Research and hospital laboratories keep samples in closed vials, packed in 2-inch cryo boxes, in upright freezers at -80 °C. They need a freezer rack that holds nine of these boxes. A user in insulated gloves must be able to take out or return any one box without moving another, so that the freezer door is open only briefly.

Racks stand side by side on the freezer's flat shelves and slide past each other. Frost can hold a rack fast, so it gets a hard tug. A full rack is also carried to a bench with two hands. From time to time it is emptied, thawed, washed in laboratory detergent, often alkaline, wiped with 70% ethanol and autoclaved.

The maker is a light sheet-metal shop. It cannot fold an edge flat back on itself, and the budget covers one dedicated press tool.

| Item | Target or limit |
|---|---|
| Yearly volume | 2,000 racks |
| Boxes | 9, normally 133 × 133 × 52 mm; the largest is 136 × 136 × 53 mm; 6 N each when full |
| Freezer compartment | 710 mm wide, 435 mm deep, 175 mm high; holds five racks side by side |
| Empty mass | 2.1 kg at most |
| Force to start a full, frost-free rack | 40 N at most |
| Tug on a frozen-in rack | 150 N, after which it still works |
| Room for gloved fingers when drawing or carrying | 100 mm wide, 18 mm thick |
| Temperature | -80 to 121 °C |
| Cost to make | 85 dollars at most |

The designer's answer:

## Nine boxes in a fifth of the compartment

Five racks in 710 mm leave 142 mm each, and the largest box takes 136 mm of that. Three boxes high need 159 of the 175 mm. Three boxes deep need 408 of the 435 mm. A 3 × 3 block fits, but only with thin walls and very little at the ends for pulling.

I set the case at 140 mm wide, 168 mm high and 415.5 mm long. Five racks then take 700 mm.

## Reaching any box

If boxes went in from the end, the front one would block two others. Three sliding trays would solve that, but they add runners that frost can jam, and the whole rack must come out for carrying anyway. At 85 dollars I don't want moving trays.

So the cells are fixed and open on one long side. The user draws the rack out lengthwise and takes a box sideways. In the freezer, the next rack or the compartment's wall closes the open side.

A box sits almost flush between its walls, with nothing to grip. The rear wall therefore has a 100 × 34 mm window behind each cell, through which a finger pushes the box out.

## Thin stainless sheet

Alkaline detergent attacks aluminium. Plated mild steel loses its coating at every weld, inside laps that stay wet. I choose bare 304 stainless, which stands the cold, the washing, 70% ethanol and the autoclave.

Most of the case is 0.5 mm sheet, about 1.4 kg of a 1.86 kg rack. At 0.8 mm the rack would weigh about 2.7 kg, well over the limit.

The shelf has to prove that 0.5 mm is enough. Taken as a simply supported strip 136 mm long and 135 mm wide, it sags 5 × 6 × 136³ / (384 × 193,000 × 1.41) = 0.7 mm under a full box. The tightest cell below a shelf is 54.7 mm high, so a 53 mm box still has 1 mm to spare.

## A grid that can be spot welded

Full-length shelves slotted across the dividers would meet them edge to edge, with no lapped faces to weld. Instead each of the six shelves is one cell long, with both sides turned down 12 mm against the uprights. The welds lie 7 mm below the shelf's top, so a 13 mm electrode cap just clears the panel.

The shelves' width across the bends spaces the uprights. Between the flanges 136.5 mm stays clear, 0.5 mm more than the largest box. The flanges that a box could catch on as it slides in, on the shelves, the floor's ends and the dividers' feet, start with a 30° ramp.

Floor and rear wall are one sheet, which saves a seam and keeps the rack square. Two tongues on each shelf enter slots in the rear wall and set the shelf's height there. The slots are 13 mm long for 10 mm tongues. Up to six bends add up along the rack, and at 0.2 mm each that is 1.2 mm, against 1.5 mm of play each way.

## A handle in less than 10 mm

The compartment leaves 435 - 415.5 = 19.5 mm for both ends together. A fixed bar with 18 mm of finger room and 4 mm of wire needs 22 mm at one end alone. The handles must fold.

Each handle is a wire U that hangs flat by its own weight, its ends turned inward into two clips on the end wall. Over the clips the rack is 429 mm long. The legs lie just outside the clips, so either leg meets its clip before the other end can slip out. No pin or spring is needed.

For carrying, the handles swing up. With nothing to stop them, a straight pull would close them on the fingers. Two small angles of 1 mm sheet at each end therefore catch the legs at 135°, with 22 mm behind the bar. The front one lies on the edge strip and stands out just as far as the clips.

Half the full rack, 36 N, turns a handle with 36 × 29 × sin 45° = 738 N·mm, or 369 N·mm for each leg. The rear stop meets its leg 5.3 mm from the pivot and so bears 70 N, of which 49 N bends it upward: 49 × 5.2 / 1.5 = 170 MPa, where annealed 304 stands about 205. A jolt in carrying can use up that margin, so the stops need a wider or thicker flange before release. The clips see about 100 N together, less than in the tug. Their play lets the handle go on to about 139°, which still leaves 20 mm.

## The tug on a frozen rack

Each clip takes 75 N. With the wire bearing at the clips' centres, 51 mm from the middle, the bar sees 75 × 51 = 3,825 N·mm. Divided by 6.28 mm³ for 4 mm wire, that is 610 MPa. If the wire bears only on the clips' outer edges, at 56.5 mm, it is 675 MPa. Hard-drawn 301, with a proof stress of about 1,000 MPa, holds. A 3 mm wire would reach 1,440 MPa and bend.

Each clip has a weld in both tabs, so a weld sees about 38 N of peel. The end walls are 1 mm thick. I estimate about 90 MPa in them, still to be tested. Stress in a bent plate rises with the inverse square of its thickness, so a 0.5 mm wall would see four times as much, more than annealed 304 stands. The upper shelf has two extra welds at each end wall to pass the pull on.

The end wall's front edge is free and needs stiffening. A closed hem is beyond this shop, so a flat 11 × 128 mm strip of the same 1 mm sheet is welded on. The handle's front leg also stops against it when it hangs.

## One press tool, spent on the clip

Apart from the clips, all the sheet pieces are laser cut, and all but the strip are bent on the brake with an inside radius of one thickness. Where two flanges share a corner, they stop short of it, so that the bends don't collide. The 12,000 shelves a year might pay for a die, but it would fix the cell's size. The 8,000 clips are small, with a tight loop that suits a progressive die, so they get the tool. The handles come off a CNC wire former with four bends in one plane. Nothing is bought in but sheet and wire.

## Welding from one end to the other

1. Weld the strip to each end wall, lay the handle in place, and weld the clips over its ends.
2. Join the near end wall to the bottom.
3. Push the first two shelves into their slots, with gauge blocks under their fronts, and weld them to the wall. Set the first divider against them and weld it.
4. Repeat through the three columns to the far end wall.
5. Weld on the handle stops, which cover two of the upper shelf's welds at each end.
6. Weld on the top, its lip over the rear wall.
7. Clean off the weld tint, passivate, gauge all nine cells and try both handles.

The top goes on last, so the grid stays open from above while it is welded.

## Check against the brief

**Boxes:** met on the drawn sizes. The tightest cells are 136.5 mm wide, 54.6 mm high and 138 mm deep. Half a millimetre of width is little, so every cell is gauged. Any box comes out alone, but a trial must show that gloved hands can push it out and raise a bar hanging 1.4 mm off the wall.

**Compartment:** met, at 140 × 429 × 168 mm. Five racks take 700 of 710 mm, and the limits are 435 mm deep and 175 mm high.

**Empty mass:** met, at 1.86 of 2.1 kg.

**Starting force:** to be tested. Boxes and rack weigh 54 + 18 = 72 N, which at a friction of 0.5 gives 36 N.

**150 N tug:** to be tested. The wire holds on paper. The shelves' thin flanges probably yield locally around the front welds from about 90 N. That falls short of 150 N, so the upper shelves need thicker or doubled flanges at the end walls before the test, and the end columns must grow wider by as much to keep the boxes' 0.5 mm of play.

**Finger room:** met for drawing, against 100 × 18 mm; for carrying, only once the stops are stronger. For drawing there are 120 mm between the legs and 30 mm behind the bar, or 24 mm where it faces the clips. For carrying, the stops leave 22 mm at 135°, and 20 mm once a straight pull has taken up the clips' play.

**Temperature:** met. Both alloys are austenitic stainless and serve from -80 to 121 °C.

**Cost:** not costed. Fixed cells, a joined floor and rear wall, laser-cut blanks and a single die serve it. The times for cutting, bending and welding are still needed, to compare the cost with 85 dollars and the shop's capacity with 2,000 racks a year.

Some weak spots remain. An evenly filled rack tips once about 208 mm overhangs the freezer shelf, and one with only its front column full at about 139 mm, so a second hand must support it. After a hard tug that hand can come too late, so the instructions must have it resting against the rack's front, ready to brake, before the tug. Trials with racks that break loose at 150 N must show that the hand stops them within those 208 and 139 mm; otherwise a travel stop is needed. Only friction holds a box when a rack is out: at 0.5 it starts to slide at about 27° of tilt. Carrying a full rack without losing a box is therefore missed. The open side needs a retainer that a gloved hand can open and that doesn't stand out from the case. Its form and its catch have still to be worked out. The largest box leaves it only 138 - 136 = 2 mm of depth, so one that thin has to be tried with gloves on. The free 0.5 mm edges can cut gloves, so they must be deburred. They can also dent when knocked, and a knock test must settle whether to stiffen them. Bleach pits 304 and must be kept away.

The model that follows doesn't yet have the box retainer, the stronger handle stops or the stronger shelf flanges. All three hold up its release, the retainer above all, because without it a box can fall.

design.py (build123d, millimetres) builds the pieces and their assembly, and ends with product, the parts list, where each made piece names the folder of its shop programs. Its other words: bodies: what moves as one, the first standing still; joins: how the copies of a body hold; joints: a tree, each at 0 in the pose drawn; holds_by: the pair that keeps a setting, or hand, or load; stops: copies that meet at the end of a range; order: each copy with the way it comes from, and how far; show: about six seconds of the product at work; carries: the load of its use; yearly: how many are made in a year; spec: the ratings, loads, sizes and flows of such a product.

FILE: design.py
"""Side-access freezer rack for nine 2-inch cryo boxes, in spot-welded stainless sheet."""
from math import radians, tan

from build123d import *

MATERIAL = "stainless steel 304"
WIRE_MATERIAL = "stainless spring steel 301"  # hard drawn, proof stress 1000 MPa; a pull of 150 N gives 610

# Case. Every flange is bent with an inside radius of one thickness.
SHEET, WALL = 0.5, 1  # thickness of the case and of its end walls
WIDTH, HEIGHT = 140, 168
COLUMNS, ROWS = 3, 3
COLUMN_PITCH, ROW_PITCH = 138, 55.7  # cryobox bay: 136.5 wide, 54.6 to 55.6 high and 138 deep in the clear
BAY = COLUMN_PITCH - SHEET  # between two uprights
LENGTH = COLUMNS * COLUMN_PITCH - SHEET + 2 * WALL
FRONT, REAR = -WIDTH / 2, WIDTH / 2
EDGE = FRONT + 1.5  # where the shelves, the bottom's flaps and the dividers' feet start
BACK = REAR - 2 * SHEET  # inner face of the rear wall
FLANGE, LIP = 12, 5
FLAP = 20  # the bottom's upturned ends
CORNER_R = 1  # tips of flanges, and free corners
RELIEF = 1  # a flange ends this far from a corner
LEAD_IN = 30  # degrees: the ramp at the front of each flange that a box slides onto
RAMP_L = 2 * SHEET / tan(radians(LEAD_IN))  # it runs through the bend

# End wall and the strip that doubles its free edge
STRIP_W, STRIP_FROM, STRIP_TO = 11, 34, 162
STRIP_X = FRONT + STRIP_W / 2

# Spot welds of the case. Each stands 6.5 or more from the sheet beside it, for an electrode cap of 13.
WELD_X, WELD_DROP, FLAP_WELD_Z = 61, 7, 15  # from the middle of the wall; under a shelf's top; above the floor
DENT_D, FLAP_DENT_D, DENT_DEPTH = 3, 1.5, 0.1  # the electrodes leave these dents; nothing cuts them

# Rear wall, bent up from the bottom
WINDOW_L, WINDOW_H, WINDOW_R = 100, 34, 8
TONGUE_W, TONGUE_PITCH = 10, 80  # two tongues of each shelf sit in slots of the rear wall
SLOT_L, SLOT_W = TONGUE_W + 3, SHEET + 0.2  # a slot sets only the shelf's height; the uprights place it along the rack

# Handle and clips
WIRE_D, WIRE_CHAMFER = 4, 0.5
WIRE_R = 1.5 * WIRE_D  # centre line; drawn wire takes no tighter bend
HANDLE_SPAN, HANDLE_DROP, PIVOT_L = 124, 29, 16
PIVOT_Z, PIVOT_OFF = 93, WALL + WIRE_D / 2 + 0.4  # above the floor, and off the end wall: the front leg lies over the strip
CLIP_PITCH, CLIP_W, CLIP_L, CLIP_T, TAB_R = 102, 11, 26, 1, 4
LOOP_R, FOOT_R = WIRE_D / 2 + 0.3, CLIP_T  # inside radii
TAB_ROOT = LOOP_R + CLIP_T + FOOT_R
CLIP_WELD_PITCH = 16  # far enough apart for a pointed cap to clear the loop

# Handle stops: angles that catch the legs at 135 degrees. The front one lies on the strip and stands out as far as the clips
STOP_W, STOP_L, STOP_H = 9, 26, PIVOT_OFF + LOOP_R  # long enough for a spot weld 7 above the upper shelf
STOP_Z = PIVOT_Z + LOOP_R + WIRE_D / 2 ** 0.5 + 0.1  # underside of the rear one; the leg, at 45 degrees, ends 0.1 below its tip
STOP_AT = [(-64, STOP_Z + WALL, WALL), (61.5, STOP_Z, 0)]  # front and rear

COLUMN_Y = [(i - (COLUMNS - 1) / 2) * COLUMN_PITCH for i in range(COLUMNS)]
SHELF_Z = [i * ROW_PITCH + SHEET for i in range(1, ROWS)]
CLIP_X = [-CLIP_PITCH / 2, CLIP_PITCH / 2]
TONGUE_Y = [-TONGUE_PITCH / 2, TONGUE_PITCH / 2]
WINDOWS = [(y, HEIGHT / 2 + (i - (ROWS - 1) / 2) * ROW_PITCH) for i in range(ROWS) for y in COLUMN_Y]
SLOTS = [(y + tongue, z - SHEET / 2) for z in SHELF_Z for y in COLUMN_Y for tongue in TONGUE_Y]
WELD_Z = SHELF_Z[-1] - WELD_DROP

# Sheet pieces lie with their outer face on z = 0 and their flanges down. A panel is the part that stays
# flat, (x0, y0, x1, y1); a flange is (side of the panel, from, to, depth).
TOP_PANEL = (FRONT, -LENGTH / 2, REAR - 2 * SHEET, LENGTH / 2)
TOP_FLANGES = [("+x", -LENGTH / 2, LENGTH / 2, LIP)]

FLOOR_END = LENGTH / 2 - WALL - 2 * SHEET
FLANGE_END = BACK - 2 * WALL - RELIEF  # clear of the rear flanges' bends
BOTTOM_PANEL = (FRONT, -FLOOR_END, BACK - SHEET, FLOOR_END)
FLAPS = [(side, EDGE, FLANGE_END, FLAP) for side in ("-y", "+y")]
BOTTOM_FLANGES = [*FLAPS, ("+x", RELIEF - FLOOR_END, FLOOR_END - RELIEF, HEIGHT - 3 * SHEET)]

WALL_TOP = HEIGHT - SHEET - 2 * WALL
WALL_PANEL = (FRONT, 0, BACK - 2 * WALL, WALL_TOP)  # it stands on the welding table, as the bottom does
WALL_FLANGES = [("+y", FRONT, FLANGE_END, FLANGE), ("+x", SHEET + RELIEF, WALL_TOP - RELIEF, FLANGE)]
STRIP_PANEL = (-STRIP_W / 2, STRIP_FROM, STRIP_W / 2, STRIP_TO)
STOP_PANEL = (-STOP_W / 2, -STOP_L, STOP_W / 2, -2 * WALL)
STOP_FLANGES = [("+y", -STOP_W / 2, STOP_W / 2, STOP_H)]

DIVIDER_FOOT, DIVIDER_TOP = 3 * SHEET, HEIGHT - 3 * SHEET
DIVIDER_PANEL = (FRONT, DIVIDER_FOOT, BACK - 2 * SHEET, DIVIDER_TOP)
FOOT = ("-y", EDGE, FLANGE_END, FLANGE)
DIVIDER_FLANGES = [FOOT, ("+y", FRONT, FLANGE_END, FLANGE), ("+x", DIVIDER_FOOT + RELIEF, DIVIDER_TOP - RELIEF, FLANGE)]

SHELF_END, SHELF_SIDE = BACK - 2 * WALL, BAY / 2 - 2 * SHEET
SHELF_PANEL = (EDGE, -SHELF_SIDE, SHELF_END, SHELF_SIDE)
SHELF_FLANGES = [(side, EDGE, SHELF_END, FLANGE) for side in ("-y", "+y")]
TONGUE_L = BACK + SHEET - SHELF_END  # ends flush with the rear wall's outer face


def flange_root(panel, side, low, high):
    """The two ends of a flange's root on the panel's edge, and the direction out of the panel."""
    x0, y0, x1, y1 = panel
    ends = {"+x": [(x1, high), (x1, low)], "-x": [(x0, low), (x0, high)],
            "+y": [(low, y1), (high, y1)], "-y": [(high, y0), (low, y0)]}
    start, end = map(Vector, ends[side])
    return start, end, Vector(0, 0, 1).cross(end - start).normalized()


def free_corners(panel, flanges):
    """The panel's corners that no flange shields."""
    x0, y0, x1, y1 = panel
    roots = [end for side, low, high, _ in flanges for end in flange_root(panel, side, low, high)[:2]]
    corners = [Vector(x, y) for x in (x0, x1) for y in (y0, y1)]
    return [corner for corner in corners if all((corner - root).length > 1.5 * RELIEF for root in roots)]


def flanged_panel(panel, flanges, t, led_in=()):
    """led_in: the flanges whose front end is ramped, so that a box rides onto them from the sheet they are welded to."""
    x0, y0, x1, y1 = panel
    with BuildPart() as sheet:
        with BuildSketch() as outline:
            with Locations((x0, y0)):
                Rectangle(x1 - x0, y1 - y0, align=Align.MIN)
            if free := free_corners(panel, flanges):
                fillet([v for v in outline.vertices() if Vector(v) in free], CORNER_R)
        extrude(amount=-t)
        for side, low, high, depth in flanges:
            start, end, out = flange_root(panel, side, low, high)
            with BuildSketch(Plane(start, x_dir=out, z_dir=end - start)):
                with BuildLine():
                    Line((0, 0), (0, -t))
                    RadiusArc((0, -t), (t, -2 * t), t)
                    Polyline((t, -2 * t), (t, -depth), (2 * t, -depth), (2 * t, -2 * t))
                    RadiusArc((2 * t, -2 * t), (0, 0), -2 * t)
                make_face()
            extrude(amount=high - low)
            fillet(sheet.edges(Select.LAST).group_by(Axis.Z)[0].group_by(SortBy.LENGTH)[0], CORNER_R)
        for side, low, high, depth in led_in:
            root, _, out = flange_root(panel, side, low, high)
            with BuildSketch(Plane.XY.offset(-t)):
                Polygon((low, root.Y), (low + RAMP_L, root.Y), (low, root.Y + 2 * t * out.Y), align=None)
            extrude(amount=depth, dir=(0, 0, -1), mode=Mode.SUBTRACT)
    return sheet.part


def make_top():
    return flanged_panel(TOP_PANEL, TOP_FLANGES, SHEET)


def make_bottom():
    """Floor and rear wall. The rear wall stops the boxes; a finger pushes one out through its window."""
    with BuildPart() as bottom:
        add(flanged_panel(BOTTOM_PANEL, BOTTOM_FLANGES, SHEET, FLAPS))
        with BuildSketch(Plane((BACK, 0, 0), x_dir=(0, -1, 0), z_dir=(1, 0, 0))):
            with Locations(*WINDOWS):
                RectangleRounded(WINDOW_L, WINDOW_H, WINDOW_R)
            with Locations(*SLOTS):
                Rectangle(SLOT_L, SLOT_W)
        extrude(amount=SHEET, mode=Mode.SUBTRACT)
    return bottom.part


def make_divider():
    return flanged_panel(DIVIDER_PANEL, DIVIDER_FLANGES, SHEET, [FOOT])


def make_shelf():
    with BuildPart() as shelf:
        add(flanged_panel(SHELF_PANEL, SHELF_FLANGES, SHEET, SHELF_FLANGES))
        with BuildSketch(), Locations(*[(SHELF_END, y) for y in TONGUE_Y]):
            Rectangle(TONGUE_L, TONGUE_W, align=(Align.MIN, Align.CENTER))
        extrude(amount=-SHEET)
    return shelf.part


def make_near_end_wall():
    with BuildPart() as wall:
        add(flanged_panel(WALL_PANEL, WALL_FLANGES, WALL))
        with Locations((0, WELD_Z), (WELD_X, WELD_Z)):
            Hole(DENT_D / 2, DENT_DEPTH)
        with Locations((-WELD_X, FLAP_WELD_Z), (WELD_X, FLAP_WELD_Z)):
            Hole(FLAP_DENT_D / 2, DENT_DEPTH)
    return wall.part


def make_far_end_wall():  # the near wall's mirror image
    return mirror(make_near_end_wall(), Plane.YZ)


def make_edge_strip():
    with BuildPart() as strip:
        add(flanged_panel(STRIP_PANEL, [], WALL))
        with Locations((0, WELD_Z)):
            Hole(DENT_D / 2, DENT_DEPTH)
    return strip.part


def make_handle():
    """Pivots on the x axis, bar toward -y."""
    leg, tip = HANDLE_SPAN / 2, HANDLE_SPAN / 2 - PIVOT_L
    with BuildPart() as handle:
        with BuildLine():
            FilletPolyline((-tip, 0), (-leg, 0), (-leg, -HANDLE_DROP), (leg, -HANDLE_DROP), (leg, 0), (tip, 0), radius=WIRE_R)
        with BuildSketch(Plane.YZ.offset(-tip)):
            Circle(WIRE_D / 2)
        sweep()
        chamfer(handle.faces().filter_by(GeomType.PLANE).edges(), WIRE_CHAMFER)
    return handle.part


def make_clip():
    """Tabs on z = 0, loop along x."""
    with BuildPart() as clip:
        with BuildSketch(Plane.YZ):
            with BuildLine():
                Line((CLIP_L / 2, 0), (TAB_ROOT, 0))
                RadiusArc((TAB_ROOT, 0), (LOOP_R, FOOT_R + CLIP_T), FOOT_R + CLIP_T)
                Line((LOOP_R, FOOT_R + CLIP_T), (LOOP_R, PIVOT_OFF))
                RadiusArc((LOOP_R, PIVOT_OFF), (0, PIVOT_OFF + LOOP_R), -LOOP_R)
                mirror(about=Plane.YZ)
                offset(amount=CLIP_T, side=Side.RIGHT)
            make_face()
        extrude(amount=CLIP_W / 2, both=True)
        tab_ends = clip.edges().filter_by(Axis.Z).group_by(Axis.Y)
        fillet(tab_ends[0] + tab_ends[-1], TAB_R)
        with Locations((0, 0, CLIP_T)), GridLocations(0, CLIP_WELD_PITCH, 1, 2):
            Hole(DENT_D / 2, DENT_DEPTH)
    return clip.part


def make_handle_stop():
    """The flange's outer face, on y = 0, catches the leg with its tip."""
    return flanged_panel(STOP_PANEL, STOP_FLANGES, WALL)


NEAR = Plane.XZ.offset(LENGTH / 2).location  # outer faces of the two end walls
FAR = Rot(Z=180) * NEAR  # carries a second handle

if __name__ == "__main__":
    divider, shelf, strip, handle, clip = make_divider(), make_shelf(), make_edge_strip(), make_handle(), make_clip()
    stop = make_handle_stop()
    assembly = Compound(children=[
        Rot(X=180) * make_bottom(),  # Bottom-1
        Pos(Z=HEIGHT) * make_top(),  # Top-1
        NEAR * make_near_end_wall(),  # Near end wall-1
        FAR * make_far_end_wall(),  # Far end wall-1
        *[end * Pos(x, 0, WALL) * strip for end, x in ((NEAR, STRIP_X), (FAR, -STRIP_X))],  # Edge strip
        *[Pos(Y=y + BAY / 2) * Rot(X=90) * divider for y in COLUMN_Y[:-1]],  # Divider
        *[Pos(0, y, z) * shelf for y in COLUMN_Y for z in SHELF_Z],  # Shelf
        *[end * Pos(0, PIVOT_Z, PIVOT_OFF) * handle for end in (NEAR, FAR)],  # Handle
        *[end * Pos(x, PIVOT_Z) * clip for end in (NEAR, FAR) for x in CLIP_X],  # Clip
        *[end * Pos(way * x, z, off) * Rot(X=180) * stop for end, way in ((NEAR, 1), (FAR, -1)) for x, z, off in STOP_AT],  # Handle stop
    ])

UPRIGHTS = ["Near end wall-1", "Divider-1", "Divider-2", "Far end wall-1"]
SHELVES = [["Shelf-1", "Shelf-2"], ["Shelf-3", "Shelf-4"], ["Shelf-5", "Shelf-6"]]  # column by column
ENDS = [("near", -1, "Near end wall-1", "Edge strip-1", "Handle-1", ["Clip-1", "Clip-2"]),
        ("far", 1, "Far end wall-1", "Edge strip-2", "Handle-2", ["Clip-3", "Clip-4"])]
HANDLE_STOPS = [["Handle stop-1", "Handle stop-2"], ["Handle stop-3", "Handle stop-4"]]  # end by end: on the strip, on the wall
PIVOT_Y = LENGTH / 2 + PIVOT_OFF
BAR_AT = [0, -PIVOT_Y, PIVOT_Z - HANDLE_DROP]
BOX_N, BOX_TRAVEL = 6, 135  # a full steel box; the loaded rack weighs 72 N, and friction is 0.3 sliding, 0.5 at rest
HALF_OUT, CLEAR = 200, 415  # the rack tips once 208 overhang
CARRY = 135  # degrees; the handle stops hold the bails there, which leaves 22 behind each bar for gloved fingers
BY_HANDLE = {"grip": "Handle-1", "at": BAR_AT, "source": "worked"}
SWING = {"joint": "near swing", "hold": "Bottom-1", "by": [["Handle-1", "Clip-1"], ["Handle-1", "Clip-2"]], **BY_HANDLE}
RACK_SLIDE = {"mate": "freezer shelf", "by": ["friction of the loaded rack on the freezer shelf"], "source": "worked"}
PUSH = {"grip": "Near end wall-1", "at": [0, -LENGTH / 2, HEIGHT / 4], **RACK_SLIDE}
BOX_SLIDE = {"mate": "cryobox", "hold": "Top-1", "by": ["friction of the box on its shelf"], "source": "worked"}

product = {
    "name": "Freezer rack, 3 x 3, for 2-inch cryo boxes",
    "yearly": 2000,
    "pieces": {name: {"folder": name.lower().replace(" ", "_"), "material": WIRE_MATERIAL if name == "Handle" else MATERIAL,
                      "finish": "stainless steel"}
               for name in ("Bottom", "Top", "Near end wall", "Far end wall", "Edge strip", "Divider", "Shelf", "Handle", "Clip",
                           "Handle stop")},
    "bodies": {"case": ["Bottom-1"], "near handle": ["Handle-1"], "far handle": ["Handle-2"]},
    # All are spot welds: one in each handle stop and each tab of a clip, three in each flange and strip.
    # The front stops' welds go through the strip into the wall. For the handle's pull the upper shelf has
    # two more at each end wall, 41 from the middle. Those without a dent are made against a flat electrode
    "joins": [*[[piece, wall, "weld"] for _, _, wall, strip, _, clips in ENDS for piece in (strip, *clips)],
              *[[stop, sheet, "weld"] for (_, _, wall, strip, _, _), stops in zip(ENDS, HANDLE_STOPS)
                for stop, sheet in zip(stops, (strip, wall))],
              *[[shelf, upright, "weld"] for i, column in enumerate(SHELVES) for shelf in column for upright in UPRIGHTS[i:i + 2]],
              *[[skin, upright, "weld"] for skin in ("Bottom-1", "Top-1") for upright in UPRIGHTS]],
    # each bail is loose but captive: 0.7 of play in the front loop, 1.7 in the rear one; it turns here on a fixed axis
    "joints": [{"name": f"{end} swing", "type": "hinge", "on": "case", "moves": f"{end} handle",
                "at": [0, way * PIVOT_Y, PIVOT_Z], "axis": [way, 0, 0], "range": [0, CARRY], "holds_by": "hand"}
               for end, way, *_ in ENDS],
    # less than a degree beyond the range the front leg meets the strip, hanging, and both legs meet the handle stops, raised
    "stops": [{"joint": f"{end} swing", "at": angle, "between": [handle, piece]}
              for (end, _, _, strip, handle, _), stops in zip(ENDS, HANDLE_STOPS)
              for angle, piece in [(0, strip), *[(CARRY, stop) for stop in stops]]],
    "order": [*[{"group": f"{end} end", "steps": [{"put": [wall]},
                                                  *[{"put": copies, "from": [0, way, 0], "travel": 20} for copies in ([strip], [handle], clips)]]}
                for end, way, wall, strip, handle, clips in ENDS],
              {"put": ["Bottom-1"]},
              {"put": ["@near end"], "from": [0, -1, 0], "travel": 40},
              # a shelf's tongues enter their slots, and a gauge block carries its front; the next upright is set against its flange
              {"put": SHELVES[0], "from": [-1, 0, 0], "travel": 150},
              {"put": ["Divider-1"], "from": [-1, 0, 0], "travel": 150},
              {"put": SHELVES[1], "from": [-1, 0, 0], "travel": 150},
              {"put": ["Divider-2"], "from": [-1, 0, 0], "travel": 150},
              {"put": SHELVES[2], "from": [-1, 0, 0], "travel": 150},
              {"put": ["@far end"], "from": [0, 1, 0], "travel": 40},
              # the handle stops cover welds of the upper shelf, so they follow it
              *[{"put": stops, "from": [0, way, 0], "travel": 20} for way, stops in zip((-1, 1), HANDLE_STOPS)],
              {"put": ["Top-1"], "from": [0, 0, 1], "travel": 20}],
    "show": [{"move": {"near swing": 90}, "seconds": 2},
             {"move": {"near swing": CARRY, "far swing": CARRY}, "seconds": 2},
             {"move": {"near swing": 0, "far swing": 0}, "seconds": 2}],
    "carries": [{"on": [shelf], "newtons": BOX_N} for column in SHELVES for shelf in column]
               + [{"on": ["Bottom-1"], "newtons": COLUMNS * BOX_N}],
    "spec": {"size": [WIDTH, 429, HEIGHT], "grams": 1856,
             "mates": [["Shelf-1", "cryobox bay"], ["Bottom-1", "cryobox bay"]],
             "wetted": ["Bottom-1", "Top-1", *UPRIGHTS, *sum(SHELVES, []),  # by meltwater and cleaning, not by samples
                        *[copy for *_, strip, handle, clips in ENDS for copy in (strip, handle, *clips)],
                        *sum(HANDLE_STOPS, [])],
             "meets": ["water", "ethanol", "autoclave"], "range_c": [-80, 121],
             "loads": [{"on": "Handle-1", "newtons": 150, "way": [0, -1, 0], "at": BAR_AT}],
             # the rack and the boxes move on no joint: "mate" names what they slide on or leave
             # beyond HALF_OUT the other hand, under the middle of the bottom, takes over the weight: all of it at CLEAR
             "acts": [{"act": "lift handle", "from": 0, "to": 90, "curve": [[0, 0.01], [30, 0.08], [60, 0.13], [90, 0.15]], **SWING},
                      {"act": "draw rack half out", "from": 0, "to": HALF_OUT, "curve": [[0, 0], [1, 36], [5, 22], [HALF_OUT, 22]],
                       **RACK_SLIDE, **BY_HANDLE},
                      {"act": "draw rack out, supported", "from": HALF_OUT, "to": CLEAR, "curve": [[HALF_OUT, 22], [CLEAR, 0]],
                       "hold": "Bottom-1", **RACK_SLIDE, **BY_HANDLE},
                      {"act": "lift", "mate": "bench", "from": 0, "to": 100, "curve": [[0, 0], [2, 36], [100, 36]], "hold": "Handle-2",
                       "by": [f"half the weight of the loaded rack, 36 N, straight up; the handle stops keep the bail at {CARRY} degrees"], **BY_HANDLE},
                      {"act": "take box out", "from": 0, "to": BOX_TRAVEL, "curve": [[0, 0], [1, 3], [5, 1.8], [BOX_TRAVEL, 1.8]], **BOX_SLIDE},
                      {"act": "put box in", "from": BOX_TRAVEL, "to": 0, "curve": [[BOX_TRAVEL, 1.8], [1, 1.8], [0, 5]], **BOX_SLIDE},
                      {"act": "push rack half in, supported", "from": CLEAR, "to": HALF_OUT, "curve": [[CLEAR, 0], [HALF_OUT, 22]],
                       "hold": "Bottom-1", **PUSH},
                      {"act": "push rack home", "from": HALF_OUT, "to": 0, "curve": [[HALF_OUT, 22], [0, 22]], **PUSH},
                      {"act": "let handle drop", "from": 90, "to": 0, "curve": [[90, -0.14], [60, -0.12], [30, -0.07], [0, 0]], **SWING}]},
}
